Our hire customers tour with pairs of loudspeakers, which now travel loose under blankets and come back damaged.
We want a road case on wheels for one pair, sold from our catalogue and built to order.

1. Volume: 500 cases a year.
2. Contents: two loudspeakers, each 635 mm high, 381 x 356 mm in plan and 30 kg. They travel upright and touch neither each other nor anything hard.
3. Unloading: two people, no tools, no small parts that can get lost. No loudspeaker may have to be lifted more than 200 mm to leave the case.
4. Size: at most 1,100 mm long, 600 mm wide and 1,000 mm high, with the wheels turned any way. Four must stand abreast in a truck 2.4 m wide.
5. Mass: at most 45 kg empty.
6. Carrying: four people carry it loaded up steps. It must stay shut, and whatever they hold must take twice its share of the weight, for jolts.
7. Stacking: a second loaded case travels on top, standing on its own wheels, and must not roll off. The stack may be 2.0 m high.
8. Parking: it must stay put on a level floor.
9. Packing: above the wheels, nothing may stand more than 10 mm out from the walls, or it catches on the next case.
10. Wear and weather: daily knocks and scuffs, being set down on a corner, and rain splashes between truck and door. No repainting.
11. Cost: works cost of 400 euros or less, with all fittings.
12. Maker: our own road-case shop. We build many sizes in small lots, so no forming tool may serve this model alone, and fitting time is our scarcest resource.

# The design

**What the brief comes to in newtons**

1. The empty case is specified at 38.6 kg. With 60 kg of loudspeakers it is 98.6 kg, or 967 N.
   - Four carriers take 242 N each. Doubled for jolts that is 484 N, so each handle is rated at 500 N. That is for a level case.
   - The case on top puts 967 N on the lid, so I design for 1,000 N, or 250 N a wheel.

**Getting a 30 kg box out with a short lift**

2. The loudspeakers stand side by side. One above the other they need 1,270 mm, and the limit is 1,000 mm.

3. The case splits low down, into a shallow tray on casters and a tall lid that lifts straight off.
   - A chest with a top lid loses: a 635 mm loudspeaker must rise its full height to clear the walls.
   - A cabinet with a front door needs almost no lift, but gives up a long wall that carries the floor when the case hangs from its handles. A frame in its place would eat into the mass limit.
   - The split is 328 mm above the ground and the tray's foam is at 171 mm, so a loudspeaker rises 157 mm. Over an open latch hook that stands upright, 26 mm above the split, it is about 183 mm.

**A shell without tools of its own**

4. The walls are flat boards in aluminium edge profiles. A moulded shell needs moulds that fit only this size, which the brief rules out.
   - The board is 9 mm birch plywood faced with 1 mm of black ABS, so the walls have no paint to scuff.
   - 12 mm plywood would add 2.5 m² x 3 mm x 680 kg/m³ = 5.1 kg, most of the mass margin.

5. The edges are slotted 6063 extrusions, glued on. Plain riveted angle loses on fitting time: 7.5 m of edges between the corners, with two rows of rivets at 60 mm pitch, is about 250 rivets more. One section serves all 16 edge pieces, which also serves the cost aim.
   - The 10.5 mm slot leaves the 10 mm board 0.5 mm of play, filled with elastic glue.
   - Edges stop 33 mm short of each corner. Square saw cuts then do, and a pressed steel cap closes the corner.

6. Extruded rims meet at the split. A tongue 4 mm deep squares the lid in its groove, and the shoulders beside it carry the stacked load. There is no seal.

**Staying shut on the stairs**

7. The carriers hold the lid, so the tray hangs from four latches. Loudspeakers 600 N, tray about 186 N and top pads about 120 N make 906 N, or 226 N a latch.
   - A toggle latch on the wall's face would catch on the next case. These latches lie in steel dishes let into the wall.
   - A folding wing turns a stud 192 degrees. Its pin, 5.5 mm off centre, moves a hook 2 x 5.5 x cos 6° = 10.9 mm.
   - Two torsion springs of 2.5 mm wire pull each latch down with about 240 N, so the rims stay together at rest. Friction aside, the hand needs at most 240 N x 5.5 mm = 1.3 N m.
   - Shut, the pin stands 6 degrees past dead centre against a stop, so the pull holds it closed.

**Handles that lie below the surface**

8. One handle design serves all six places: four on the long walls, two on top. The wall handles are 628 mm up, above the loaded centre of mass, so the case hangs upright.
   - The bail is 8 mm C45 rod, hardened to 30 HRC. Its legs meet a stop 8.7 mm from the hinge axis; the grip is 54 mm from it. Each leg sees 250 N x 45.3 mm / 50.3 mm³ = 225 MPa. The hinge end of each leg pushes back with 250 x 45.3 / 8.7 = 1.3 kN; as a cantilever from the bush's edge, 10 mm away, the rod there sees 1,300 x 10 / 50.3 = about 260 MPa.
   - A 2 mm S355 retainer holds the hinge. A spring folds the bail back.

**A second case on top**

9. Four dishes in the lid take the upper case's wheels, which are turned in by hand along the diagonals. They then point in different directions and cannot roll out together. Each wheel sits 15 mm deep.

10. The casters have 90 mm wheels and carry 100 kg each. Two loaded cases on three wheels put 66 kg on each. Two casters have brakes.
    - They bolt to an 18 mm plywood board, which is held to the floor by four M8 bolts.
    - The dishes set the track. A few millimetres further out, their openings would run under the edge profiles.

**Cushions that let the lid slide**

11. Below, 20 and 40 mm polyethylene foam and a padded divider form two bays of 382.5 x 370 mm. Above, the lid's linings and a hanging partition leave about 6 mm of air, and their 30 degree bevels guide the lid down. Two soft pads press each loudspeaker with about 60 N.

**How it is made at 500 a year**

- Boards, divider and caster board: CNC routed, with rounded inside corners.
- Profiles and rims: extruded, sawn, drilled or notched, anodised; walls near 1.5 mm and open slots.
- Dishes and caps: laser-cut blanks, drawn, pierced, zinc plated. They need generous radii, and their tools serve every case size.
- Retainers, clamps and flat latch parts: laser cut, most of them bent, zinc plated.
- Studs and cam pins: turned. Bails: bent rod, with the grip moulded on.
- Foam: sawn or routed, without moulds.
- Bought: casters, rivets, bolts, tee nuts, nylon bushes.

**Order of assembly**

1. Build handles and latches on the bench.
2. Push the edge profiles on to the lid's glued boards, then fit the rims.
3. Rivet on corner caps and rim clamps while the glue is wet; then handles, stacking dishes and foam.
4. Build the tray shell the same way. Add divider, caster board, casters and foam.
5. Lower the lid and rivet on the latches with the case shut, so that their halves line up.

**Check against the brief**

1. Volume: the processes suit 500 a year; the fitting hours have yet to be worked out.
2. Contents: met. Foam faces every side; it is thinner than 15 mm only at the tips of the bevels.
3. Unloading: met, 157 mm over the rim and about 183 mm over an open hook that stands upright, of 200 mm allowed. The latches turn by hand and stay on the tray.
4. Size: met. 885 x 482 x 905 mm over the rivet heads; about 935 x 510 mm with wheels and brake pedals turned outward. Four abreast take 4 x 510 = 2,040 mm of 2,400.
5. Mass: 38.6 kg specified. The pieces add up to about 39.5 kg with foam at 33 kg/m³; to be confirmed by weighing.
6. Carrying: to be tested, both the 500 N handle and the latches. Tilted 30 degrees on steps, with the centre of mass about 190 mm below the handles, the upper pair takes (260 + 190 x tan 30°) / 520 = 71%, or 690 N a handle with jolts; bail, retainer and rivets must be worked out for that. The latch margin is thin, 240 N against 226 N. Doubled for jolts, a latch takes (2 x 786 + 120) / 4 = 423 N, still to be checked on hook, pin and rivets. A jolt can lift the tray's hinge pins 0.6 mm to the end of their eyes and open the joint by that much, with the spring wire at an estimated 1,290 MPa.
7. Stacking: height met, 885 + 905 = 1,790 mm. Dish strength, and the dishes' hold on the wheels under way, to be tested. The stack is narrow: with wheels turned in it tips at about atan(134 / 910) = 8 degrees. It must be held until it is strapped to the truck's wall, and never rolled on a ramp. The customer has yet to be asked about this; failing a yes, case and track must grow wider.
8. Parking: two brakes; holding force to be tested.
9. Packing: met by the shell, 6.2 mm from the wall boards at the handle rivets. A brake pedal turned outward stands about 28 mm out, level with the top of its wheel, so it must be turned in. That misses the 10 mm limit: the caster needs a pedal about 20 mm shorter.
10. Wear and weather: to be tested. The rim joint only sheds splashes, and each latch has a 1 mm gap between its half dishes, which needs a strip behind it.
11. Cost: not costed; parts and hours must be priced against 400 euros before release. One edge section, glued slots and one handle design serve it.
12. Maker: met for tools. Fitting time is not costed; 252 blind rivets remain.

design.py (build123d, millimetres) builds the pieces and their assembly, and ends with product, the parts list, where each made piece names the folder of its shop programs. Its other words: bodies: what moves as one, the first standing still; joins: how the copies of a body hold; joints: a tree, each at 0 in the pose drawn; stops: copies that meet at the end of a range; loops: pins that close a linkage; springs: their two ends; order: each copy with the way it comes from, and how far; show: about six seconds of the product at work; set: formed after fitting; carries: the load of its use; yearly: how many are made in a year; spec: the ratings, loads, sizes and flows of such a product. Part 1 of 2:

FILE: design.py
"""Road case for two loudspeakers: a tall lid latched to a tray on casters."""
from math import asin, atan, cos, degrees, hypot, radians, sin, sqrt, tan

from build123d import *


# Shell, measured over the edge profiles
LENGTH, WIDTH, TOP, SPLIT = 880, 473, 900, 328
SPEAKER_H, LIFT = 635, 500  # each loudspeaker is 381 x 356 in plan
PANEL = 10  # case board: 9 birch plywood, bought faced with 1 of black ABS and routed as one; drawn as one layer
OPENING_ROOM, OPENING_CHAMFER = 0.8, 1.6  # round each dish
WALL, LEG, EDGE_R, RIM_FACE = 1.5, 33, 2.5, 26
FLUTES, FLUTE_W, FLUTE_DEPTH = (11, 22), 2, 0.15
SLOT, INNER_LEG, INSET, RIM_INNER_LEG, MITRE_GAP = 10.5, 24.5, 13, 20, 1  # elastic glue fills the slots' play
TONGUE, TONGUE_DEPTH, TONGUE_LEAN, TONGUE_PLAY = 7.6, 4, 12, 0.4
PROFILE = SLOT + 2 * WALL
GROOVE_SEAT = TONGUE_DEPTH + TONGUE_PLAY + WALL

# Casters and their board
WHEEL_D, WHEEL_W, HUB_D, TRAIL, SWIVELS = 90, 32, 60, 32, (18, 45, 0, 0)
CASTER_H, PLATE, PLATE_T, PLATE_HOLES = 123, (105, 80), 3, (80, 60)  # 105 x 80 caster plate for M8
RACE_D, RACE_Z, CROWN_Z, AXLE_D, FORK_GAP, FORK_T, FORK_TOP, FORK_EYE, AXLE_NUT = 70, 112, 100, 10, 38, 3, 52, 24, (16, 6)
AXLE = Pos(0, -TRAIL, WHEEL_D / 2)
PEDAL, PEDAL_AT, PEDAL_OFF, PEDAL_ON = (28, 60, 3), Pos(0, -RACE_D / 2 - 3, CROWN_Z + 4), 15, 35  # brakes on the rear casters
BOARD, BOARD_T, BOARD_FRONT, BOARD_NOTCH = (856, 465), 18, 736, 18
BOARD_BOLTS, BOARD_HOLE, BOARD_WASHER, CAP_RELIEF, CAP_RELIEF_DEPTH = (280, 160), 11, (24, 2), 62, 4.5
NUT_D, NUT_L, NUT_FLANGE, NUT_FLANGE_T, NUT_SINK, WASHER_T = 10, 9, 22, 1.5, 7, 1.6  # M8 tee nut
REBATE, NUT_SEAT = LEG + 1, NUT_FLANGE + 1
BASE = CASTER_H + BOARD_T - WALL
LID_H, TRAY_H = TOP - SPLIT, SPLIT - BASE

# Sheet steel and rivets
T, STACK_T, LATCH_T, HINGE_T, RETAINER_T = 1.2, 1.5, 1.5, 2, 2
DRAW_R, RECESS_R, FLANGE_R = 2.4, 7, 20
SMALL, LARGE = 4, 4.8  # blind rivets
SMALL_HOLE, LARGE_HOLE = 4.2, 5
TAIL_NOTCH = 7  # in the panel's edge, where a corner rivet sets behind the profile's outer leg

# Corner caps and rim clamps
CAP_EDGE, EAR_AT, EAR_R, CAP_HOLES = 44.5, 44, 12.5, (36.5, 47)
EAR_STEP = 40  # on the diagonal: each ear steps down to the panel between its two rivets
CLAMP_LEG, CLAMP_H, CLAMP_GAP, TAB_H, JOGGLE = 53, 50, 0.4, 52.5, 20
TAB_X, TAB_ROOT = LEG + 0.3 + T, RIM_FACE + 1
CLAMP_COLUMNS, CLAMP_ROWS = (16.5, 46), (14, 44)

# Stacking dishes
STACK_AT, STACK, STACK_R, STACK_HOLES = (347, 143), (109, 100), 15, (90, 81)
STACK_RECESS = (82, 73, 0, 15, STACK_T)  # width, height, middle, depth, sheet
NOTCH_PLAY = 0.5
CASTER_AT = [c + round(TRAIL * cos(radians(45))) for c in STACK_AT]  # a wheel that is turned in along the diagonal stands in the middle of a dish

# Handles: x along the hinge, y toward it, z out of the panel
HANDLE_X, HANDLE_Z, HANDLE, HANDLE_RECESS = 260, 628, (165, 110), (124, 72, -1, 15.4, T)
HANDLE_HOLES = [(24, -46), (71, -43), (74, 0), (71, 43.5), (24, 45.5)]
FLANGE_RIVETS, FLANGE_RIVET_D = [(0, 45.5), (53, 45.5), (74, 29)], 5
FOOT_RIVETS, FOOT, FOOT_SLOPE, BARREL, RETAINER_EAR, HEAD_ROOM = [(15, 9.5), (45, 9.5)], 12, 85, 102, (63, 21), 11
ROD, BAIL_W, BAIL_REACH, BAIL_R, GRIP_D, GRIP_L, GRIP_RIBS = 8, 114, 54, 10, 17, 100, 12
BAIL_ENDS, BAIL_CHAMFER, CROSS_X, CROSS_HOLE = (-21, 14), 0.5, 19, 2.4
BUSH_BORE, BUSH_D, BUSH_L = 8.2, 15, 25
RETURN_WIRE, RETURN_R, RETURN_TURNS, RETURN_PITCH, RETURN_X = 1.6, 6.2, 18, 1.7, -19.5
RETURN_LEGS, RETURN_BEND, RETURN_PRELOAD = (8.5, 7.5), 2.2, 95  # 145 N mm at rest, 280 raised
HANDLE_FLOOR, BARREL_R = T - HANDLE_RECESS[3], HANDLE_RECESS[3] / 2
PIVOT = Pos(0, HANDLE_RECESS[2] + HANDLE_RECESS[1] / 2 - BARREL_R, HANDLE_FLOOR + BARREL_R)
PIVOT_Y = PIVOT.position.Y
BAIL_REST = degrees(asin((GRIP_D / 2 - BARREL_R) / BAIL_REACH))  # the grip lies on the dish's floor
BUSH_X = BAIL_W / 2 - BAIL_R - BUSH_L / 2

# Latches: y up from the split, z out of the panel
LATCH_X, LATCH_W, LATCH_UP, LATCH_DOWN, LATCH_GAP = 300, 129, 43, 100, 1
LATCH_RECESS, RIM_BREAK, STEP_SLOPE, STEP_PLAY = (88, 111, -28.5, 15.4, T), 102, 30, 0.4
LATCH_RIM_HOLE, UPPER_HOLES, LOWER_HOLES = (57, 14), [(52, 33.5), (18, 35.5)], [(57, -56), (52, -90.5), (18, -92.5)]
HINGE_Y, PIN_D, PIN_L, KNUCKLE_R, EYE_R, CURL, SWING = -63, 4, 87, 2.2, 2.7, 295, 30
EYE_DROP, TAIL_W, STOP_W = 0.3, 50, 26
BRACKET_W, BRACKET_H, BRACKET_BAY, BRACKET_RIVET, COVER_W, COVER_L, COVER_GAP = 82, 16, 5.5, (33, -73), 45, 14, 1.3
TAIL_H, GUIDE_WEB, HEM_SPAN, HEM_R, HEM_LEG = 9, 25.4, (-48, -4), 1, 2.5
SLIDER_W, SLIDER_END, HOOK_R, HOOK_LEG, HOOK_FLARE = 26, -44, 1, 3.3, 30
KEEPER_Y, KEEPER_H, KEEPER_BAR, KEEPER_FOOT, KEEPER_SLOPE, KEEPER_RIVET = 7.5, 12, 29, 19, 35, 30
STUD_Y, STUD_D, STUD_H, STUD_EDGE = -22, 22, 6, 2.5
JOURNAL, STUD_LIFT, GROOVE_D, RUN = 17, 2, 4, 0.3
THROW, PAST_CENTRE, CAM_D, CAM_HEAD, CAM_SHANK, CAM_HOLE, CAM_SINK = 5.5, 6, 5, (8, 1.2), 3.5, 3.6, 5.6
CAM_NECK = LATCH_T + RUN
BOW_D, BOW_T, BOW_H, BOW_R, BOW_PRELOAD = 28, 0.4, 1.8, 70, 23  # presses with 25 N once the play is taken up
WING, WING_BAR, WING_WINDOW, WING_HOLE = [(20, 1.7), (35, -13), (35, -22), (27, -30)], 3.4, 12.4, (19, -20, 6)
POST_X, POST_YS, POST_D, POST_H, POST_HEAD = 32, (-48, -10), 8, 6, 11
DRAW_WIRE, DRAW_COIL_R, DRAW_PITCH, DRAW_TURNS, DRAW_SLANT, DRAW_PRELOAD = 2.5, 5.75, 2.55, 1, 20, 11.5
LATCH_FLOOR = T - LATCH_RECESS[3]
HINGE_Z = LATCH_FLOOR + HINGE_T + EYE_R
GUIDE_Z = HINGE_Z + KNUCKLE_R + HINGE_T  # the guide's outer face
SLIDER_Z = GUIDE_Z - HINGE_T - HEM_R  # the slider's middle
KEEPER_Z = SLIDER_Z - LATCH_T / 2 - HOOK_R  # the middle of the keeper's bar
WING_Z, JOURNAL_END = GUIDE_Z + BOW_H + LATCH_T / 2, GUIDE_Z - HINGE_T - 0.05
CAM_X, CAM_Y = -THROW * sin(radians(PAST_CENTRE)), STUD_Y - THROW * cos(radians(PAST_CENTRE))
HOOK_Y = KEEPER_Y + KEEPER_H / 2 - sqrt(HOOK_R**2 - LATCH_T**2 / 4)
TURN, TRAVEL = 180 + 2 * PAST_CENTRE, 2 * (STUD_Y - CAM_Y)

# Divider and foam
DIVIDER_RIVETS = [(0, 39), (15, 52), (0, 133)]  # below the split
DIVIDER_T, DIVIDER_H, DIVIDER_R, DIVIDER_END = 12, 170, 20, 7.5
CHANNEL_W, CHANNEL_DEEP, CHANNEL_SPAN, CHANNEL_SLOT = 46, 20, (27, 145), 12.4
THIN_FOAM, THICK_FOAM, FOAM_MARGIN, FOAM_ROOM = 20, 40, 25, 4
END_LINING, LINING_FROM, LEAD_ANGLE, LEAD_LAND, HANDLE_POCKET, PARTITION_H = 15, 55, 30, 2, 10, 300
TOP_PAD, TOP_PAD_Y, SQUEEZE = 80, 130, 7.5
INSIDE_L, INSIDE_W = LENGTH - 2 * (WALL + PANEL), WIDTH - 2 * (WALL + PANEL)
BAY_L, BAY_W = (INSIDE_L - DIVIDER_T) / 2 - 2 * THIN_FOAM, INSIDE_W - 2 * THICK_FOAM
BAY_X, PAD_END, END_PAD_W = (INSIDE_L + DIVIDER_T) / 4, LENGTH / 2 - CAP_RELIEF, WIDTH - 2 * CAP_RELIEF
FLOOR_TOP = BASE + WALL + PANEL
TOP_PAD_H = TOP - WALL - PANEL - (FLOOR_TOP + THIN_FOAM + SPEAKER_H) + SQUEEZE


def joggle(rise, angle, r, t):
    """Two opposite bends of inside radius r, and the slope between them."""
    a = radians(abs(angle))
    return [(angle, r), (rise - (2 * r + t) * (1 - cos(a))) / sin(a), (-angle, r)]


# Bent sections: straights, and (angle, inside radius) for each bend
TAB_FOLDS = [*joggle(WALL, -JOGGLE, T, T), TAB_H - TAB_ROOT - WALL / tan(radians(JOGGLE)) - 3 * T * tan(radians(JOGGLE / 2))]
FOOT_R, KEEPER_R = 1.5 * RETAINER_T, 1.5 * LATCH_T
FOOT_DROP = 2 * BARREL_R - (BARREL_R + FOOT_R + RETAINER_T) * (1 - cos(radians(FOOT_SLOPE)))
RETAINER_FOLDS = [(FOOT_SLOPE, BARREL_R), FOOT_DROP / sin(radians(FOOT_SLOPE)), (-FOOT_SLOPE, FOOT_R), FOOT]
EYE_FOLDS = [BRACKET_BAY - EYE_DROP, (CURL, EYE_R)]
COVER_UNDER = GUIDE_Z + COVER_GAP
COVER_FOLDS = [(-90, HINGE_T), COVER_UNDER - LATCH_FLOOR - 3 * HINGE_T, (-90, HINGE_T), COVER_L]
TAIL_FOLDS = [TAIL_H, (CURL, KNUCKLE_R)]
HEM_FOLDS = [(-180, HEM_R), HEM_LEG]
SLIDER_FOLDS = [HOOK_Y - SLIDER_END, (HOOK_FLARE - 180, HOOK_R), HOOK_LEG]
KEEPER_FOLDS = [KEEPER_BAR / 2, *joggle(KEEPER_Z - LATCH_FLOOR - LATCH_T / 2, -KEEPER_SLOPE, KEEPER_R, LATCH_T), KEEPER_FOOT]
BOW_ANGLE = degrees(BOW_D / (BOW_R + BOW_T / 2))
STOP_L = (KNUCKLE_R * cos(radians(SWING)) + EYE_R) / sin(radians(SWING))  # the guide's stop meets the bracket at SWING

# The return spring's straight leg bears on the bend of the retainer's foot, its hook lies in the bail's cross hole
FOOT_BEND = Vector((BARREL_R + RETAINER_T + FOOT_R) * sin(radians(FOOT_SLOPE)) + FOOT_DROP / tan(radians(FOOT_SLOPE)), BARREL_R - RETAINER_T - FOOT_R)
RETURN_LEAN = 90 - degrees(asin((RETURN_R + RETURN_WIRE / 2 + RETAINER_T + FOOT_R) / FOOT_BEND.length) + atan(FOOT_BEND.Y / FOOT_BEND.X))
HOOK_SKEW, HOOK_RADIUS = degrees(atan(RETURN_BEND / RETURN_R)), hypot(RETURN_R, RETURN_BEND)
RETURN_WIND = 360 * RETURN_TURNS + 90 + BAIL_REST - RETURN_LEAN - HOOK_SKEW
RETURN_END, HOOK_X = RETURN_X + RETURN_PITCH * RETURN_WIND / 360, CROSS_X + (CROSS_HOLE - RETURN_WIRE) / 2
RETURN_LEG = Rot(-RETURN_LEAN, 0, 0) * Pos(RETURN_X, -RETURN_R)

# The draw spring's coil bears on the lower post, its long leg on the upper one, its short leg on the guide's knuckle
DRAW_Y = POST_YS[0] + DRAW_COIL_R - (DRAW_WIRE + POST_D) / 2
POST_SPAN = POST_YS[1] - DRAW_Y
DRAW_LEAN = degrees(asin((DRAW_COIL_R + (POST_D + DRAW_WIRE) / 2) / POST_SPAN))
DRAW_WIND = 360 * DRAW_TURNS + DRAW_LEAN + 90 - DRAW_SLANT
DRAW_RISE = DRAW_PITCH * DRAW_WIND / 360
DRAW_DROP = DRAW_Y - HINGE_Y - KNUCKLE_R - HINGE_T - (DRAW_COIL_R + DRAW_WIRE / 2) * cos(radians(DRAW_SLANT))
DRAW_LEGS = (POST_SPAN + 3, DRAW_DROP / sin(radians(DRAW_SLANT)))
DRAW_TIPS = (Vector(DRAW_COIL_R, DRAW_LEGS[0], DRAW_WIRE / 2).rotate(Axis.Z, DRAW_LEAN),
             Vector(DRAW_COIL_R, -DRAW_LEGS[1], DRAW_RISE + DRAW_WIRE / 2).rotate(Axis.Z, DRAW_SLANT - 90))


def pairs(points, at=0):
    """The points and their mirror images, about x = at."""
    return list(dict.fromkeys((at + s * x, y) for x, y in points for s in (-1, 1)))


def four(x, y):
    return [(-x, -y), (x, -y), (x, y), (-x, y)]


def drill(points, d):
    with Locations(*points):
        Circle(d / 2, mode=Mode.SUBTRACT)


def oblong(x0, y0, x1, y1, mode=Mode.ADD):
    with Locations(((x0 + x1) / 2, (y0 + y1) / 2)):
        Rectangle(abs(x1 - x0), abs(y1 - y0), mode=mode)


def strip(t, start, heading, folds):
    """The section of bent sheet, along its middle line."""
    with BuildSketch() as section:
        with BuildLine():
            at, way = Vector(start), Vector(1, 0).rotate(Axis.Z, heading)
            for fold in folds:
                leg = JernArc(at, way, fold[1] + t / 2, fold[0]) if isinstance(fold, tuple) else Line(at, at + way * fold)
                at, way = leg @ 1, leg % 1
        trace(line_width=t)
    return section.sketch


def turned(*steps, z=0):
    """Round steps (diameter, length), from z upward."""
    with BuildPart() as part:
        for d, length in steps:
            with Locations((0, 0, z + length / 2)):
                Cylinder(d / 2, length)
            z += length
    return part.part


# ---- Panels: x along the wall, y away from the split, the outer face at z = 0
WALL_HANDLES = [Pos(s * HANDLE_X, HANDLE_Z - SPLIT) for s in (-1, 1)]
TOP_HANDLES = [Pos(s * HANDLE_X, 0) * Rot(0, 0, s * 90) for s in (-1, 1)]
STACKS = [Pos(x, y) * Rot(0, 0, -45 if x * y > 0 else 45) for x, y in four(*STACK_AT)]
STACK_POINTS = four(STACK_HOLES[0] / 2, STACK_HOLES[1] / 2)
DECK_CAPS = [p for c in CAP_HOLES for p in four(LENGTH / 2 - c, WIDTH / 2 - c)]
TOP_DISHES = [(TOP_HANDLES, HANDLE_RECESS), (STACKS, STACK_RECESS)]
LID_DISHES = [(WALL_HANDLES, HANDLE_RECESS), ([Pos(s * LATCH_X, 0) for s in (-1, 1)], LATCH_RECESS)]
TRAY_DISHES = [([Pos(s * LATCH_X, 0) * Rot(0, 0, 180) for s in (-1, 1)], LATCH_RECESS)]


def spread(frames, points):
    return [tuple((frame * Pos(*p)).position)[:2] for frame in frames for p in points]


def cap_points(length, height):
    return pairs([(length / 2 - c, height - c) for c in CAP_HOLES])


def clamp_points(length):
    """The rivets of the clamps on one wall: beside the corner, through the rim, and through the tab."""
    points = pairs([(length / 2 - x, y) for x in CLAMP_COLUMNS for y in CLAMP_ROWS])
    return points[:4], points[4:6], points[6:]


def latch_points(holes):
    return [p for s in (-1, 1) for p in pairs([(x, abs(y)) for x, y in holes], s * LATCH_X)]


def opening(recess, room=OPENING_ROOM):
    w, h, middle, _, sheet = recess
    with BuildSketch() as hole, Locations((0, middle)):
        RectangleRounded(w + 2 * (sheet + room), h + 2 * (sheet + room), RECESS_R + sheet + room)
    return hole.sketch


def scallops():
    """Room for the rivets of a handle's retainer."""
    with BuildSketch() as room:
        for x, y in pairs(FLANGE_RIVETS):
            with Locations((x, y)):
                Circle(HEAD_ROOM / 2)
                with Locations(Rot(0, 0, -90 if abs(x) < HANDLE_RECESS[0] / 2 else 180 * (x > 0))):
                    Rectangle(2 * HEAD_ROOM, HEAD_ROOM, align=(Align.MIN, Align.CENTER))
    return room.sketch


def panel(length, y0, y1, dishes, holes, notches=()):
    with BuildPart() as part:
        with BuildSketch():
            oblong(INSET - length / 2, y0, length / 2 - INSET, y1)
            for frames, recess in dishes:
                with Locations(*frames):
                    add(opening(recess), mode=Mode.SUBTRACT)
                    if recess == HANDLE_RECESS:
                        add(scallops(), mode=Mode.SUBTRACT)
            for d, points in holes.items():
                drill(points, d)
            for x, y in notches:
                with Locations((length / 2 if x > 0 else -length / 2, y)):
                    SlotCenterToCenter(2 * CLAMP_COLUMNS[0], TAIL_NOTCH, mode=Mode.SUBTRACT)
        extrude(amount=-PANEL)
        for frames, recess in dishes:
            for frame in frames:
                extrude(frame * opening(recess, OPENING_ROOM + OPENING_CHAMFER), -OPENING_CHAMFER, taper=45, mode=Mode.SUBTRACT)
    return part.part


def wall(length, y0, height, dishes=(), small=(), large=()):
    """The holes inside the rim are large, to take up the slots' play."""
    corner, rim, tab = clamp_points(length)
    return panel(length, y0, height - INSET, dishes, {SMALL_HOLE: [*tab, *small], LARGE_HOLE: [*rim, *cap_points(length, height), *large]}, corner)


def make_lid_top():
    holes = {SMALL_HOLE: spread(TOP_HANDLES, pairs(HANDLE_HOLES)), LARGE_HOLE: DECK_CAPS + spread(STACKS, STACK_POINTS)}
    return panel(LENGTH, INSET - WIDTH / 2, WIDTH / 2 - INSET, TOP_DISHES, holes)


def make_lid_side():
    return wall(LENGTH, WALL, LID_H, LID_DISHES, latch_points(UPPER_HOLES) + spread(WALL_HANDLES, pairs(HANDLE_HOLES)), latch_points([LATCH_RIM_HOLE]))


def make_lid_end():
    return wall(WIDTH, WALL, LID_H)


def make_tray_floor():
    return panel(LENGTH, INSET - WIDTH / 2, WIDTH / 2 - INSET, [], {LARGE_HOLE: DECK_CAPS, NUT_D: four(*BOARD_BOLTS)})


def make_tray_side():
    return wall(LENGTH, GROOVE_SEAT, TRAY_H, TRAY_DISHES, latch_points(LOWER_HOLES), latch_points([LATCH_RIM_HOLE]) + pairs(DIVIDER_RIVETS))


def make_tray_end():
    return wall(WIDTH, GROOVE_SEAT, TRAY_H)


def make_divider():
    with BuildPart() as part:
        with BuildSketch():
            RectangleRounded(INSIDE_W - 2 * DIVIDER_END, DIVIDER_H, DIVIDER_R)
        extrude(amount=DIVIDER_T / 2, both=True)
    return part.part


CASTER_BOLTS = [(x + u, y + v) for x, y in four(*CASTER_AT) for u, v in four(PLATE_HOLES[0] / 2, PLATE_HOLES[1] / 2)]


def make_caster_board():
    """Its top, z = 0, bears on the floor panel and its rebate on the edge profiles."""
    with BuildPart() as part:
        with BuildSketch() as outline:
            Rectangle(BOARD[0], BOARD[1] - 2 * BOARD_NOTCH)
            Rectangle(BOARD_FRONT, BOARD[1])
            fillet(outline.vertices(), 7)
            drill(CASTER_BOLTS, NUT_D)
            drill(four(*BOARD_BOLTS), BOARD_HOLE)
        extrude(amount=-BOARD_T)
        with BuildSketch():
            Rectangle(LENGTH, WIDTH)
            Rectangle(LENGTH - 2 * REBATE, WIDTH - 2 * REBATE, mode=Mode.SUBTRACT)
        extrude(amount=-WALL, mode=Mode.SUBTRACT)
        with BuildSketch(), Locations(*four(LENGTH / 2, WIDTH / 2)):
            RectangleRounded(2 * CAP_RELIEF, 2 * CAP_RELIEF, 6)
        extrude(amount=-CAP_RELIEF_DEPTH, mode=Mode.SUBTRACT)
        with BuildSketch(), Locations(*CASTER_BOLTS):
            Circle(NUT_SEAT / 2)
        extrude(amount=-NUT_SINK, mode=Mode.SUBTRACT)
    return part.part


# ---- Extrusions: along x, the outer corner on the x axis
def edge_section():
    with BuildSketch() as section:
        oblong(0, 0, LEG, WALL)
        oblong(WALL + SLOT, WALL + SLOT, INNER_LEG, PROFILE)
        oblong(INSET - WALL, WALL, INSET, 2 * WALL)  # the panel's stop
        Polygon((1, 1), (2, 1), (PROFILE - 0.5, WALL + SLOT), (WALL + SLOT, WALL + SLOT), align=None)  # web
        for f in FLUTES:
            Polygon((f - FLUTE_W / 2, 0), (f + FLUTE_W / 2, 0), (f, FLUTE_DEPTH), align=None, mode=Mode.SUBTRACT)
        mirror(about=Plane((0, 0, 0), z_dir=(1, -1, 0)))
        fillet(section.vertices().sort_by_distance((0, 0, 0))[0], EDGE_R)
    return section.sketch

def rim_section(tongue):
    def wedge(width, y0, y1, mode):
        narrow = width - 2 * abs(y1 - y0) * tan(radians(TONGUE_LEAN))
        a, b = [(PROFILE / 2 + s * width / 2, y0) for s in (-1, 1)], [(PROFILE / 2 + s * narrow / 2, y1) for s in (1, -1)]
        Polygon(*(a + b if y1 > y0 else (a + b)[::-1]), align=None, mode=mode)

    with BuildSketch() as section:
        oblong(0, 0, WALL, RIM_FACE)
        oblong(WALL + SLOT, 0, PROFILE, RIM_INNER_LEG)
        oblong(0, 0, PROFILE, WALL if tongue else GROOVE_SEAT)
        if tongue:
            wedge(TONGUE, 0, -TONGUE_DEPTH, Mode.ADD)
            wedge(TONGUE - 1.6 * WALL, WALL, WALL - TONGUE_DEPTH, Mode.SUBTRACT)
        else:
            wedge(TONGUE + 2 * TONGUE_PLAY, 0, TONGUE_DEPTH + TONGUE_PLAY, Mode.SUBTRACT)
        for f in FLUTES:
            Polygon((0, f + FLUTE_W / 2), (0, f - FLUTE_W / 2), (FLUTE_DEPTH, f), align=None, mode=Mode.SUBTRACT)
    return section.sketch


def channel_section():
    with BuildSketch() as section:
        oblong(-CHANNEL_W / 2, 0, CHANNEL_W / 2, WALL)
        for s in (-1, 1):
            oblong(s * CHANNEL_SLOT / 2, 0, s * (CHANNEL_SLOT / 2 + WALL), CHANNEL_DEEP)
    return section.sketch


def length_of(section, x0, x1, through_y=(), through_z=(), d=SMALL_HOLE):
    """The holes go through the outer leg only."""
    with BuildPart() as part:
        with BuildSketch(Plane.YZ.offset(x0)):
            add(section)
        extrude(amount=x1 - x0)
        for plane, points in ((Plane.XZ, through_y), (Plane.XY, through_z)):
            if points:
                with BuildSketch(plane), Locations(*points):
                    Circle(d / 2)
                extrude(amount=2 * WALL, both=True, mode=Mode.SUBTRACT)
    return part.part


def make_bottom_edge(length):
    return length_of(edge_section(), LEG - length / 2, length / 2 - LEG)


def stack_notches(length):
    """Where the corners of two stacking dishes reach into a top edge."""
    turn, depth = (0, WIDTH) if length == LENGTH else (90, LENGTH)
    with BuildSketch() as notches, Locations(*[Pos(0, depth / 2) * Rot(0, 0, turn) * at for at in STACKS]):
        RectangleRounded(STACK[0] + 2 * NOTCH_PLAY, STACK[1] + 2 * NOTCH_PLAY, STACK_R + NOTCH_PLAY)
    return notches.sketch


def make_top_edge(length):
    with BuildPart() as part:
        add(make_bottom_edge(length))
        extrude(stack_notches(length), WALL, mode=Mode.SUBTRACT)  # the dishes seat on the panel
    return part.part


UPRIGHT_HOLE = [(CLAMP_ROWS[1] - RIM_FACE, CLAMP_COLUMNS[0])]


def make_upright(height):
    return length_of(edge_section(), 0, height - RIM_FACE - LEG, UPRIGHT_HOLE, UPRIGHT_HOLE)


# Each rim is broken at the latches: from, to, and whether these ends are mitred
CORNER_RIM = (LATCH_X + RIM_BREAK / 2, LENGTH / 2 - MITRE_GAP)
RIMS = {"middle": (RIM_BREAK / 2 - LATCH_X, LATCH_X - RIM_BREAK / 2, False, False), "right": (*CORNER_RIM, False, True),
        "left": (-CORNER_RIM[1], -CORNER_RIM[0], True, False), "end": (MITRE_GAP - WIDTH / 2, WIDTH / 2 - MITRE_GAP, True, True)}


def rim_holes(which):
    """Those through the outer leg, and those through both."""
    corner, rim, _ = clamp_points(WIDTH if which == "end" else LENGTH)
    both = rim if which == "end" else rim + latch_points([LATCH_RIM_HOLE])
    return [[(x, y) for x, y in points if RIMS[which][0] < x < RIMS[which][1] and y < RIM_FACE] for points in (corner, both)]


def make_rim(which, tongue):
    (x0, x1, mitre0, mitre1), (outer, both) = RIMS[which], rim_holes(which)
    with BuildPart() as part:
        add(length_of(rim_section(tongue), x0, x1, outer))
        with Locations(Plane.XZ), Locations(*both):
            Hole(SMALL_HOLE / 2, PROFILE)
        if mitre0:
            split(bisect_by=Plane((x0, 0, 0), z_dir=(1, -1, 0)))
        if mitre1:
            split(bisect_by=Plane((x1, 0, 0), z_dir=(-1, -1, 0)))
    return part.part


CHANNEL_HOLES = [(y, x) for x, y in pairs(DIVIDER_RIVETS)]


def make_divider_channel():
    return length_of(channel_section(), *CHANNEL_SPAN, through_z=CHANNEL_HOLES, d=LARGE_HOLE)


# ---- Pressed steel
CAP_FACES = [Plane.XY, Plane.YZ, Plane.ZX]


def cap_form(t):
    """The case's rounded corner with the step from profiles to panel on each face, grown by t."""
    crease = t * tan(radians(JOGGLE / 2))
    near, across, far = LEG + STEP_PLAY + crease, 2 * EAR_STEP + crease * sqrt(2), 150
    with BuildPart() as form:
        with Locations((-t, -t, -t)):
            Box(200, 200, 200, align=Align.MIN)
        fillet(form.edges().sort_by_distance((0, 0, 0))[:3], EDGE_R + t)
        with BuildSketch(*[face.offset(-t) for face in CAP_FACES]):
            Polygon((near, across - near), (across - near, near), (far, near), (far, far), (near, far), align=None)
        extrude(amount=WALL, taper=90 - JOGGLE, mode=Mode.SUBTRACT)
    return form.part


def make_corner_cap():
    """Three ears, trimmed along the diagonal that the cap is drawn on."""
    flank, ridge = EAR_R * sin(radians(45)), -T / 2
    with BuildSketch() as leaf:
        with BuildLine():
            ear = JernArc((EAR_AT + flank, EAR_AT - flank), (1, 1), EAR_R, 180)
            TangentArc(ear @ 0, (CAP_EDGE, ridge), tangent=(-1, -1))
            TangentArc(ear @ 1, (ridge, CAP_EDGE), tangent=(-1, -1))
            Polyline((CAP_EDGE, ridge), (ridge, ridge), (ridge, CAP_EDGE))
        make_face()
    with BuildPart() as part:
        with BuildSketch(*[face.offset(ridge) for face in CAP_FACES]):
            add(leaf.sketch)
        extrude(amount=10, dir=(1, 1, 1), both=True)
        add(cap_form(T), mode=Mode.INTERSECT)
        add(cap_form(0), mode=Mode.SUBTRACT)
        with Locations(*CAP_FACES), Locations(*[(c, c) for c in CAP_HOLES]):
            Hole(LARGE_HOLE / 2, 2 * T)
    return part.part


def make_rim_clamp():
    """An angle over rim and upright; a tab on each leg steps down to the panel. Its holes are large, since it spans five pieces."""
    with BuildPart() as part:
        with BuildSketch(Plane.XY.offset(CLAMP_GAP)):
            add(strip(T, (CLAMP_LEG, -T / 2), 180, [CLAMP_LEG - T, (-45, T)]))
        extrude(amount=CLAMP_H - CLAMP_GAP)
        with BuildSketch(Plane.XZ):
            oblong(TAB_X, TAB_ROOT, CLAMP_LEG, CLAMP_H)
            with Locations((TAB_X - T / 2, CLAMP_H)):
                SlotOverall(2 * (CLAMP_H - TAB_ROOT + 1.5 * T), T, rotation=90)
        extrude(amount=T, mode=Mode.SUBTRACT)
        with BuildSketch(Plane.YZ.offset(TAB_X)):
            add(strip(T, (-T / 2, TAB_ROOT), 90, TAB_FOLDS))
        extrude(amount=CLAMP_LEG - TAB_X)
        with BuildSketch(Plane.XZ), Locations(*[(x, y) for x in CLAMP_COLUMNS for y in CLAMP_ROWS]):
            Circle(LARGE_HOLE / 2)
        extrude(amount=2 * T, both=True, mode=Mode.SUBTRACT)
        mirror(about=Plane((0, 0, 0), z_dir=(1, -1, 0)))
    return part.part


def dish_form(recess, t):
    """All that lies behind a dish's hidden face (t = 0) or its seen face (t = its sheet)."""
    w, h, middle, depth, sheet = recess
    with BuildPart() as form:
        with Locations((0, middle, t)):
            Box(w + 100, h + 100, 40 + t, align=(Align.CENTER, Align.CENTER, Align.MAX))
        with BuildSketch(Plane.XY.offset(t)), Locations((0, middle)):
            RectangleRounded(w + 2 * (sheet - t), h + 2 * (sheet - t), RECESS_R + sheet - t)
        extrude(amount=-depth, mode=Mode.SUBTRACT)
        fillet(form.faces().sort_by(Axis.Z)[-1].inner_wires()[0].edges(), DRAW_R + t)
        fillet(form.faces().filter_by(Plane.XY).sort_by(Axis.Z)[1].edges(), DRAW_R + sheet - t)
        if recess == LATCH_RECESS:  # the flange steps up over the rims
            grow = STEP_PLAY + t * tan(radians(STEP_SLOPE / 2)) + WALL / tan(radians(STEP_SLOPE))
            with BuildSketch(Plane.XY.offset(t)):
                for s in (-1, 1):
                    oblong(s * (RIM_BREAK / 2 - grow), -RIM_FACE - grow, s * (LATCH_W / 2 + 20), RIM_FACE + grow)
            extrude(amount=WALL, taper=90 - STEP_SLOPE)
    return form.part


def dish(recess, width, y0, y1, radius, holes):
    with BuildPart() as part:
        with BuildSketch(), Locations((0, (y0 + y1) / 2)):
            RectangleRounded(width, y1 - y0, radius)
        extrude(amount=20, both=True)
        add(dish_form(recess, recess[4]), mode=Mode.INTERSECT)
        add(dish_form(recess, 0), mode=Mode.SUBTRACT)
        with BuildSketch():
            for d, points in holes:
                with Locations(*points):
                    Circle(d / 2)
        extrude(amount=20, both=True, mode=Mode.SUBTRACT)
    return part.part


STACK_PIERCED = [(LARGE_HOLE, STACK_POINTS)]
HANDLE_PIERCED = [(SMALL_HOLE, pairs(HANDLE_HOLES + FOOT_RIVETS)), (FLANGE_RIVET_D + 0.2, pairs(FLANGE_RIVETS))]
POSTS = pairs([(POST_X, y) for y in POST_YS])
UPPER_PIERCED = [(SMALL_HOLE, pairs([LATCH_RIM_HOLE, *UPPER_HOLES, (KEEPER_RIVET, KEEPER_Y)]))]
LOWER_PIERCED = [(SMALL_HOLE, pairs([(LATCH_RIM_HOLE[0], -LATCH_RIM_HOLE[1]), *LOWER_HOLES, BRACKET_RIVET]) + POSTS)]


def make_stacking_dish():
    return dish(STACK_RECESS, STACK[0], -STACK[1] / 2, STACK[1] / 2, STACK_R, STACK_PIERCED)


def make_handle_dish():
    return dish(HANDLE_RECESS, HANDLE[0], -HANDLE[1] / 2, HANDLE[1] / 2, FLANGE_R, HANDLE_PIERCED)


def make_latch_dish(upper):
    side = 1 if upper else -1
    with BuildPart() as part:
        add(dish(LATCH_RECESS, LATCH_W, -LATCH_DOWN, LATCH_UP, FLANGE_R, UPPER_PIERCED if upper else LOWER_PIERCED))
        split(bisect_by=Plane((0, side * LATCH_GAP / 2, 0), z_dir=(0, side, 0)))
    return part.part


# ---- Handle
def retainer_plate():
    """The part on the dish's flange. The edge beside the barrel stops the bail."""
    with BuildSketch() as plate:
        RectangleRounded(*HANDLE, FLANGE_R)
        oblong(-HANDLE[0], RETAINER_EAR[1], HANDLE[0], -HANDLE[1], Mode.SUBTRACT)
        oblong(-RETAINER_EAR[0], PIVOT_Y + ROD / 2, RETAINER_EAR[0], 0, Mode.SUBTRACT)
        fillet(plate.vertices().group_by(Axis.Y)[0], 4)
        oblong(-BARREL / 2, PIVOT_Y, BARREL / 2, PIVOT_Y + ROD)
        drill(pairs(FLANGE_RIVETS), FLANGE_RIVET_D + 0.2)
        drill(pairs(HANDLE_HOLES[3:4]), HEAD_ROOM)  # room for the rivet gun's nose
        with Locations(*pairs(HANDLE_HOLES[4:])), Locations((0, HEAD_ROOM / 2)):
            SlotCenterToCenter(HEAD_ROOM, HEAD_ROOM, rotation=90, mode=Mode.SUBTRACT)
    return plate.sketch


def make_retainer():
    with BuildPart() as part:
        with BuildSketch(Plane.YZ):
            add(strip(RETAINER_T, (PIVOT_Y, T + RETAINER_T / 2), 180, RETAINER_FOLDS))
        extrude(amount=BARREL / 2, both=True)
        with BuildSketch(Plane.XY.offset(T)):
            add(retainer_plate())
        extrude(amount=RETAINER_T)
        with Locations(*pairs(FOOT_RIVETS)):
            Hole(SMALL_HOLE / 2, 20)
    return part.part


def make_bail():
    """The return spring lies between its ends, and hooks into the cross hole."""
    with BuildPart() as part:
        with BuildLine() as path:
            side = [(BAIL_W / 2, 0), (BAIL_W / 2, -BAIL_REACH)]
            FilletPolyline((BAIL_ENDS[1], 0), *side, *[(-x, y) for x, y in side[::-1]], (BAIL_ENDS[0], 0), radius=BAIL_R)
        with BuildSketch(Plane.YZ.offset(BAIL_ENDS[1])):
            Circle(ROD / 2)
        sweep(path=path.line)
        chamfer(part.faces().filter_by(GeomType.PLANE).edges(), BAIL_CHAMFER)
        with Locations((CROSS_X, 0)):
            Hole(CROSS_HOLE / 2, ROD)
    return part.part


def grip_section():
    with BuildSketch() as section:
        Circle(GRIP_D / 2)
        with PolarLocations(GRIP_D / 2 + 0.4, GRIP_RIBS, 180 / GRIP_RIBS):
            Circle(0.9, mode=Mode.SUBTRACT)
    return section.sketch


def make_grip():
    """Moulded over the finished bail."""
    with BuildPart() as part:
        add(length_of(grip_section(), -GRIP_L / 2, GRIP_L / 2))
        add(Pos(0, BAIL_REACH) * make_bail(), mode=Mode.SUBTRACT)
    return part.part


def make_bush():
    with BuildPart() as part:
        with BuildSketch(Plane.YZ):
            Circle(BUSH_D / 2)
            Circle(BUSH_BORE / 2, mode=Mode.SUBTRACT)
        extrude(amount=BUSH_L / 2, both=True)
    return part.part


def make_return_spring():
    coil_end = Rot(HOOK_SKEW - 90 - BAIL_REST, 0, 0) * Pos(RETURN_END, -RETURN_R)
    with BuildPart() as part:
        with BuildSketch(Plane.YZ.offset(RETURN_X - RETURN_WIRE / 2 - 0.01)):
            Circle(RETURN_R + RETURN_WIRE / 2 + 0.01)
            Circle(RETURN_R - RETURN_WIRE / 2 - 0.01, mode=Mode.SUBTRACT)
        extrude(amount=RETURN_END - RETURN_X + RETURN_WIRE + 0.02)
        with Locations(RETURN_LEG * Pos(0, 0, -RETURN_LEGS[0] / 2)):
            Cylinder(RETURN_WIRE / 2, RETURN_LEGS[0])
        with BuildLine() as path:
            corner = Vector(HOOK_X - RETURN_END, 0, RETURN_BEND)
            bend = TangentArc((0, 0, 0), (RETURN_BEND, 0, RETURN_BEND), tangent=(0, 0, 1))
            FilletPolyline(bend @ 1, corner, corner + Vector(0, RETURN_BEND + RETURN_LEGS[1]).rotate(Axis.X, -HOOK_SKEW), radius=RETURN_BEND)
        with BuildSketch(coil_end):
            Circle(RETURN_WIRE / 2)
        sweep(path=coil_end * path.line)
    return part.part


# ---- Latch
def bracket_plate():
    with BuildSketch() as plate:
        oblong(-BRACKET_W / 2, HINGE_Y - BRACKET_H, BRACKET_W / 2, HINGE_Y - BRACKET_BAY)
        fillet(plate.vertices().group_by(Axis.Y)[0], 3)
        drill(pairs([BRACKET_RIVET]), SMALL_HOLE)
    return plate.sketch


EYE_X, KNUCKLE_X = TAIL_W / 2 + 0.5, STOP_W / 2 + HINGE_T


def make_hinge_bracket():
    """Two wide eyes in which the hinge pin floats, and a cover over the guide's stop."""
    middle = LATCH_FLOOR + HINGE_T / 2
    with BuildPart() as part:
        with BuildSketch(Plane.XY.offset(LATCH_FLOOR)):
            add(bracket_plate())
        extrude(amount=HINGE_T)
        with BuildSketch(Plane.YZ.offset(EYE_X), Plane.YZ.offset(-BRACKET_W / 2)):
            add(strip(HINGE_T, (HINGE_Y - BRACKET_BAY, middle), 0, EYE_FOLDS))
        extrude(amount=BRACKET_W / 2 - EYE_X)
        with BuildSketch(Plane.YZ):
            add(strip(HINGE_T, (HINGE_Y - BRACKET_H, middle), 180, COVER_FOLDS))
        extrude(amount=COVER_W / 2, both=True)
    return part.part


def guide_web():
    """The flat part: web, tail, and the stop that reaches back past the hinge."""
    with BuildSketch() as web:
        oblong(-GUIDE_WEB / 2, HINGE_Y + TAIL_H, GUIDE_WEB / 2, HEM_SPAN[1])
        oblong(-TAIL_W / 2, HINGE_Y + HINGE_T, TAIL_W / 2, HINGE_Y + TAIL_H)
        oblong(-STOP_W / 2, HINGE_Y - STOP_L, STOP_W / 2, HINGE_Y + HINGE_T)
        drill([(0, STUD_Y)], JOURNAL + RUN)
    return web.sketch


def make_guide():
    middle = GUIDE_Z - HINGE_T / 2
    with BuildPart() as part:
        with BuildSketch(Plane.XY.offset(GUIDE_Z)):
            add(guide_web())
        extrude(amount=-HINGE_T)
        with BuildSketch(Plane.YZ.offset(KNUCKLE_X), Plane.YZ.offset(-TAIL_W / 2)):
            add(strip(HINGE_T, (HINGE_Y + TAIL_H, middle), 180, TAIL_FOLDS))
        extrude(amount=TAIL_W / 2 - KNUCKLE_X)
        with BuildSketch(Plane.XZ.offset(-HEM_SPAN[1])):
            add(strip(HINGE_T, (GUIDE_WEB / 2, middle), 0, HEM_FOLDS))
            mirror(about=Plane.YZ)
        extrude(amount=HEM_SPAN[1] - HEM_SPAN[0])
    return part.part


def cam_slot():
    """Its left end stops the cam just past each dead centre."""
    with BuildSketch() as slot, Locations(((CAM_X + RUN / 2 + THROW + RUN) / 2, CAM_Y)):
        SlotCenterToCenter(THROW + RUN / 2 - CAM_X, CAM_D + RUN)
    return slot.sketch


def make_slider():
    """The hook's flared leg leads it in behind the keeper."""
    with BuildPart() as part:
        with BuildSketch(Plane.YZ):
            add(strip(LATCH_T, (SLIDER_END, SLIDER_Z), 0, SLIDER_FOLDS))
        extrude(amount=SLIDER_W / 2, both=True)
        extrude(cam_slot(), LATCH_FLOOR, mode=Mode.SUBTRACT)
    return part.part


def make_keeper():
    with BuildPart() as part:
        with BuildSketch(Plane.XZ.offset(-KEEPER_Y)):
            add(strip(LATCH_T, (0, KEEPER_Z), 0, KEEPER_FOLDS))
            mirror(about=Plane.YZ)
        extrude(amount=KEEPER_H / 2, both=True)
        with Locations(*pairs([(KEEPER_RIVET, KEEPER_Y)])):
            Hole(SMALL_HOLE / 2, 20)
    return part.part


STUD_NECK = GUIDE_Z + STUD_LIFT - JOURNAL_END


def make_stud():
    """The groove takes the wing's bar, the eccentric hole the cam pin."""
    with BuildPart() as part:
        add(turned((JOURNAL, STUD_NECK), (STUD_D, STUD_H)))
        fillet(part.edges().sort_by(Axis.Z)[-1], STUD_EDGE)
        with BuildSketch(Plane.YZ):
            SlotCenterToCenter(2 * (WING_Z - JOURNAL_END), GROOVE_D, rotation=90)
        extrude(amount=STUD_D, both=True, mode=Mode.SUBTRACT)
        with Locations((CAM_X, CAM_Y - STUD_Y, STUD_NECK + STUD_H)):
            CounterSinkHole(CAM_HOLE / 2, CAM_SINK / 2, counter_sink_angle=90)
    return part.part


def cam_pin(length):
    return turned(CAM_HEAD, (CAM_D, CAM_NECK), (CAM_SHANK, length), z=-CAM_NECK - CAM_HEAD[1])


def make_cam_pin():
    """It goes through the stud, and is riveted flush into the countersink."""
    with BuildPart() as part:
        add(cam_pin(STUD_NECK + STUD_H))
        with Locations((0, 0, STUD_NECK + STUD_H)):
            Cone(CAM_SHANK / 2, CAM_SINK / 2, (CAM_SINK - CAM_SHANK) / 2, align=(Align.CENTER, Align.CENTER, Align.MAX))
    return part.part


def make_wing():
    with BuildPart() as part:
        with BuildSketch() as outline:
            Polygon(*WING[::-1], *[(-x, y) for x, y in WING], align=None)
            fillet(outline.vertices(), 5)
            with BuildSketch(mode=Mode.SUBTRACT) as window:
                Circle(WING_WINDOW)
                oblong(-STUD_D, -WING_BAR / 2, STUD_D, STUD_D, Mode.SUBTRACT)
                fillet(window.vertices(), 0.8)
            drill(pairs([WING_HOLE[:2]]), WING_HOLE[2])
        extrude(amount=LATCH_T / 2, both=True)
    return part.part


def bow_outline():
    """A ring round the journal. Its bridge lies in the stud's groove and keeps the tips under the wing's bar."""
    with BuildSketch() as outline:
        Circle(BOW_D / 2)
        Circle(JOURNAL / 2 + RUN, mode=Mode.SUBTRACT)
        Rectangle(JOURNAL + 2, WING_BAR)
    return outline.sketch

def make_bow_washer():
    """Its tips press the wing's bar into the stud, so that the wing stays flat or upright."""
    with BuildPart() as part:
        with BuildSketch(Plane.XZ):
            add(strip(BOW_T, (0, BOW_T / 2), 0, [(BOW_ANGLE / 2, BOW_R)]))
            mirror(about=Plane.YZ)
        extrude(amount=BOW_D, both=True)
        extrude(bow_outline(), BOW_D, both=True, mode=Mode.INTERSECT)
    return part.part


def make_hinge_pin():
    with BuildPart() as part:
        Cylinder(PIN_D / 2, PIN_L)
    return part.part


def make_draw_spring(side):
    """Stands on its post, for the right (1) or left (-1) of the guide."""
    with BuildPart() as part:
        with BuildSketch():
            Circle(DRAW_COIL_R + DRAW_WIRE / 2 + 0.01)
            Circle(DRAW_COIL_R - DRAW_WIRE / 2 - 0.01, mode=Mode.SUBTRACT)
        extrude(amount=DRAW_RISE + DRAW_WIRE + 0.02)
        for angle, way, z, leg in ((DRAW_LEAN, 1, 0, DRAW_LEGS[0]), (DRAW_SLANT - 90, -1, DRAW_RISE, DRAW_LEGS[1])):
            with Locations(Rot(0, 0, angle) * Pos(DRAW_COIL_R, way * leg / 2, z + DRAW_WIRE / 2 + 0.01)):
                Cylinder(DRAW_WIRE / 2, leg, rotation=(90, 0, 0))
        if side < 0:
            mirror(about=Plane.YZ, mode=Mode.REPLACE)
    return part.part


# ---- Foam, glued on its face z = 0: firm polyethylene, and soft polyurethane for the top pads
def pad(thickness, x0, y0, x1, y1):
    with BuildPart() as part:
        with BuildSketch():
            oblong(x0, y0, x1, y1)
        extrude(amount=thickness)
    return part.part


def make_tray_side_foam():
    with BuildPart() as part:
        add(pad(THICK_FOAM, CHANNEL_W / 2 + FOAM_ROOM, FOAM_MARGIN, PAD_END, TRAY_H - FOAM_MARGIN))
        with BuildSketch(), Locations((LATCH_X + LATCH_W / 2, 0)):  # room for the latch
            RectangleRounded(2 * (LATCH_W + FOAM_ROOM), 2 * (LATCH_DOWN + FOAM_ROOM), 8)
        extrude(amount=THICK_FOAM, mode=Mode.SUBTRACT)
    return part.part


def lining_section(thickness):
    """The bevel leads the lid down over the loudspeakers."""
    top, ramp = LID_H - CAP_RELIEF, (thickness - LEAD_LAND) / tan(radians(LEAD_ANGLE))
    with BuildSketch() as section:
        Polygon((LINING_FROM, 0), (top, 0), (top, thickness), (LINING_FROM + ramp, thickness), (LINING_FROM, LEAD_LAND), align=None)
    return section.sketch


def handle_pockets():
    with BuildSketch() as pockets, Locations(*WALL_HANDLES):
        RectangleRounded(HANDLE[0] + 2 * FOAM_ROOM, HANDLE[1] + 2 * FOAM_ROOM, FLANGE_R)
    return pockets.sketch


def make_lid_side_foam():
    with BuildPart() as part:
        add(length_of(lining_section(THICK_FOAM), -PAD_END, PAD_END))
        extrude(handle_pockets(), HANDLE_POCKET, mode=Mode.SUBTRACT)
    return part.part


def make_lid_end_foam():
    return length_of(lining_section(END_LINING), -END_PAD_W / 2, END_PAD_W / 2)


def partition_section():
    ramp = (THICK_FOAM / 2 - LEAD_LAND) / tan(radians(LEAD_ANGLE))
    half = [(THICK_FOAM / 2, 0), (THICK_FOAM / 2, PARTITION_H - ramp), (LEAD_LAND, PARTITION_H)]
    with BuildSketch() as section:
        Polygon(*half, *[(-y, z) for y, z in half[::-1]], align=None)
    return section.sketch


def make_partition_foam():
    """It hangs from the lid's top between the two side linings, and keeps the loudspeakers' tops apart."""
    return length_of(partition_section(), -BAY_W / 2, BAY_W / 2)


def make_tray_end_foam():
    return pad(THIN_FOAM, -END_PAD_W / 2, FOAM_MARGIN, END_PAD_W / 2, TRAY_H - FOAM_MARGIN)


def make_floor_foam():
    return pad(THIN_FOAM, -BAY_L / 2, -BAY_W / 2, BAY_L / 2, BAY_W / 2)


def make_top_foam():
    """Two of these, either side of a handle, press each loudspeaker down with about 60 N."""
    return pad(TOP_PAD_H, -TOP_PAD / 2, -TOP_PAD / 2, TOP_PAD / 2, TOP_PAD / 2)


# ---- Bought parts
def revolved(*outline):
    with BuildPart() as part:
        with BuildSketch(Plane.XZ):
            Polygon(*outline, align=None)
        revolve(axis=Axis.Z)
    return part.part


def make_blind_rivet(d, grip, head, tail):
    """As set: the head on z = 0, the tail spread behind the grip."""
    return revolved((0, 0), (0, -grip - d), (d / 2, -grip - d), (tail / 2, -grip), (d / 2, -grip), (d / 2, 0), (head / 2, 0),
                    (head / 4, 0.3 * d), (d / 4, 0.3 * d), (d / 4, 0))


def make_solid_rivet(d, grip):
    head = [(0.875 * d, 0), (0.55 * d, 0.45 * d), (0, 0.6 * d)]
    return revolved(*[(r, -grip - z) for r, z in head[::-1]], (d / 2, -grip), (d / 2, 0), *head)


def make_spring_post():
    return turned((7, 1.5), (SMALL, T), (POST_D, POST_H), (POST_HEAD, 1), z=-T - 1.5)


def make_bolt(length):
    with BuildPart() as part:
        add(turned((8, length), z=-length))
        with BuildSketch():
            RegularPolygon(13 / 2, 6, major_radius=False)
        extrude(amount=5.3)
    return part.part


def ring(bore, *steps, z=0):
    with BuildPart() as part:
        add(turned(*steps, z=z))
        Hole(bore / 2, 40)
    return part.part


def make_tee_nut():
    return ring(8, (NUT_D, NUT_L), (NUT_FLANGE, NUT_FLANGE_T), z=-NUT_L)


def make_caster_plate():
    with BuildPart() as part:
        with BuildSketch(Plane.XY.offset(CASTER_H)):
            RectangleRounded(*PLATE, 10)
            drill(four(PLATE_HOLES[0] / 2, PLATE_HOLES[1] / 2), 9)
        extrude(amount=-PLATE_T)
        add(turned((RACE_D - 6, CASTER_H - PLATE_T - RACE_Z), z=RACE_Z))
    return part.part


def make_caster_fork():
    with BuildPart() as part:
        add(turned((RACE_D, RACE_Z - CROWN_Z), z=CROWN_Z))
        fillet(part.edges().sort_by(Axis.Z)[-1], 3)
        with BuildSketch(Plane.YZ.offset(FORK_GAP / 2), Plane.YZ.offset(-FORK_GAP / 2 - FORK_T)):
            with Locations((-TRAIL, WHEEL_D / 2)):
                Circle(FORK_EYE / 2)
            Polygon((-TRAIL - 11, WHEEL_D / 2 + 4), (-TRAIL + 9, WHEEL_D / 2 - 7), (FORK_TOP / 2, CROWN_Z + 1), (-FORK_TOP / 2, CROWN_Z + 1), align=None)
        extrude(amount=FORK_T)
        with BuildSketch(Plane.YZ.offset(-FORK_GAP / 2 - FORK_T - 8), Plane.YZ.offset(FORK_GAP / 2)), Locations((-TRAIL, WHEEL_D / 2)):
            RegularPolygon(AXLE_NUT[0] / 2, 6, major_radius=False)
        extrude(amount=FORK_T + AXLE_NUT[1])
        with Locations(AXLE * Pos(-4, 0)):
            Cylinder(AXLE_D / 2, FORK_GAP + 22, rotation=(0, 90, 0))
    return part.part


def make_caster_brake():
    with BuildPart() as part:
        Box(*PEDAL, align=(Align.CENTER, Align.MAX, Align.CENTER))
        Cylinder(PEDAL[2], PEDAL[0], rotation=(0, 90, 0))
    return part.part


def make_caster_wheel():
    with BuildPart() as part:
        Cylinder(WHEEL_D / 2, WHEEL_W, rotation=(0, 90, 0))
        fillet(part.edges().filter_by(GeomType.CIRCLE), 12)
        with BuildSketch(*part.faces().filter_by(Plane.YZ)):  # the hub lies a little behind the tread
            Circle(HUB_D / 2)
        extrude(amount=-1, mode=Mode.SUBTRACT)
        Cylinder(FORK_EYE / 2, FORK_GAP - 0.6, rotation=(0, 90, 0))
        Cylinder(AXLE_D / 2 + 0.05, FORK_GAP, rotation=(0, 90, 0), mode=Mode.SUBTRACT)
    return part.part


# ---- Places. Lid and tray each have a frame on the split, with z away from it.
LID_FRAME, TRAY_FRAME = Pos(0, 0, SPLIT), Pos(0, 0, SPLIT) * Rot(0, 180, 0)
FACE, INSIDE = Pos(0, WALL) * Rot(90, 0, 0), Pos(0, 0, -PANEL) * Rot(0, 180, 0)


def on(frames, *places):
    return [frame * place for frame in frames for place in places]


def at(frames, points, z):
    return on(frames, *[Pos(x, y, z) for x, y in points])


def shell(frame, height, half, rim, edge, deck_name, latch_holes):
    """The places of all that lid and tray have alike."""
    sides, ends = ([frame * Rot(0, 0, turn + a) * Pos(0, -depth / 2) for a in (0, 180)] for turn, depth in ((0, WIDTH), (90, LENGTH)))
    corners = [frame * Pos(*p) * Rot(0, 0, 90 * k) for k, p in enumerate(four(LENGTH / 2, WIDTH / 2))]
    deck, walls = [frame * Pos(0, 0, height - WALL)], [(on(sides, FACE), LENGTH), (on(ends, FACE), WIDTH)]
    caps = [(on(deck, Pos(), Rot(0, 0, 180)), LENGTH, WIDTH / 2), *[(w, n, height) for w, n in walls]]
    return {
        **{f"{rim} rim {which}": ends if which == "end" else sides for which in RIMS},
        deck_name: deck, f"{half} side": walls[0][0], f"{half} end": walls[1][0],
        f"{edge} side edge": on(sides, Pos(0, 0, height) * Rot(0, 180, 0)),
        f"{edge} end edge": on(ends, Pos(0, 0, height) * Rot(0, 180, 0)),
        f"{half} upright": on(corners, Plane((0, 0, RIM_FACE), (0, 0, 1), (0, 1, 0)).location),
        "Corner cap": on(corners, Plane((0, 0, height), (0, 1, 0), (0, 0, -1)).location),
        "Rim clamp": corners,
        "Cap rivet": [p for w, n, h in caps for p in at(w, cap_points(n, h)[:2], WALL + T)],
        "Ear rivet": [p for w, n, h in caps for p in at(w, cap_points(n, h)[2:], T)],
        "Corner rivet": [p for w, n in walls for p in at(w, clamp_points(n)[0], WALL + T)],
        "Rim rivet": at(walls[0][0], latch_points([LATCH_RIM_HOLE]), WALL + T) + [p for w, n in walls for p in at(w, clamp_points(n)[1], WALL + T)],
        "Panel rivet": at(walls[0][0], latch_points(latch_holes), T) + [p for w, n in walls for p in at(w, clamp_points(n)[2], T)],
        f"{half} end foam": on(walls[1][0], INSIDE),
    }


TRAY = shell(TRAY_FRAME, TRAY_H, "Tray", "Groove", "Bottom", "Tray floor", LOWER_HOLES)
LID = shell(LID_FRAME, LID_H, "Lid", "Tongue", "Top", "Lid top", UPPER_HOLES)
LATCHES = at(LID["Lid side"], pairs([(LATCH_X, 0)]), 0)  # the back is fitted like the front
HANDLES = on(LID["Lid side"], *WALL_HANDLES) + on(LID["Lid top"], *TOP_HANDLES)
BAILS = on(HANDLES, PIVOT * Rot(-BAIL_REST, 0, 0))
CASTERS = [Pos(*p) for p in four(*CASTER_AT)]
FORKS = [caster * Rot(0, 0, a) for caster, a in zip(CASTERS, SWIVELS)]
UNDER = Rot(180, 0, 0)
CASTER_SEATS = [Pos(*p, CASTER_H - PLATE_T - WASHER_T) * UNDER for p in CASTER_BOLTS]
BOARD_SEATS = [Pos(*p, CASTER_H - BOARD_WASHER[1]) * UNDER for p in four(*BOARD_BOLTS)]

TRAY["Tray end foam"] += [TRAY_FRAME * Rot(0, 0, a) * Pos(0, -DIVIDER_T / 2) * Rot(90, 0, 0) for a in (90, 270)]
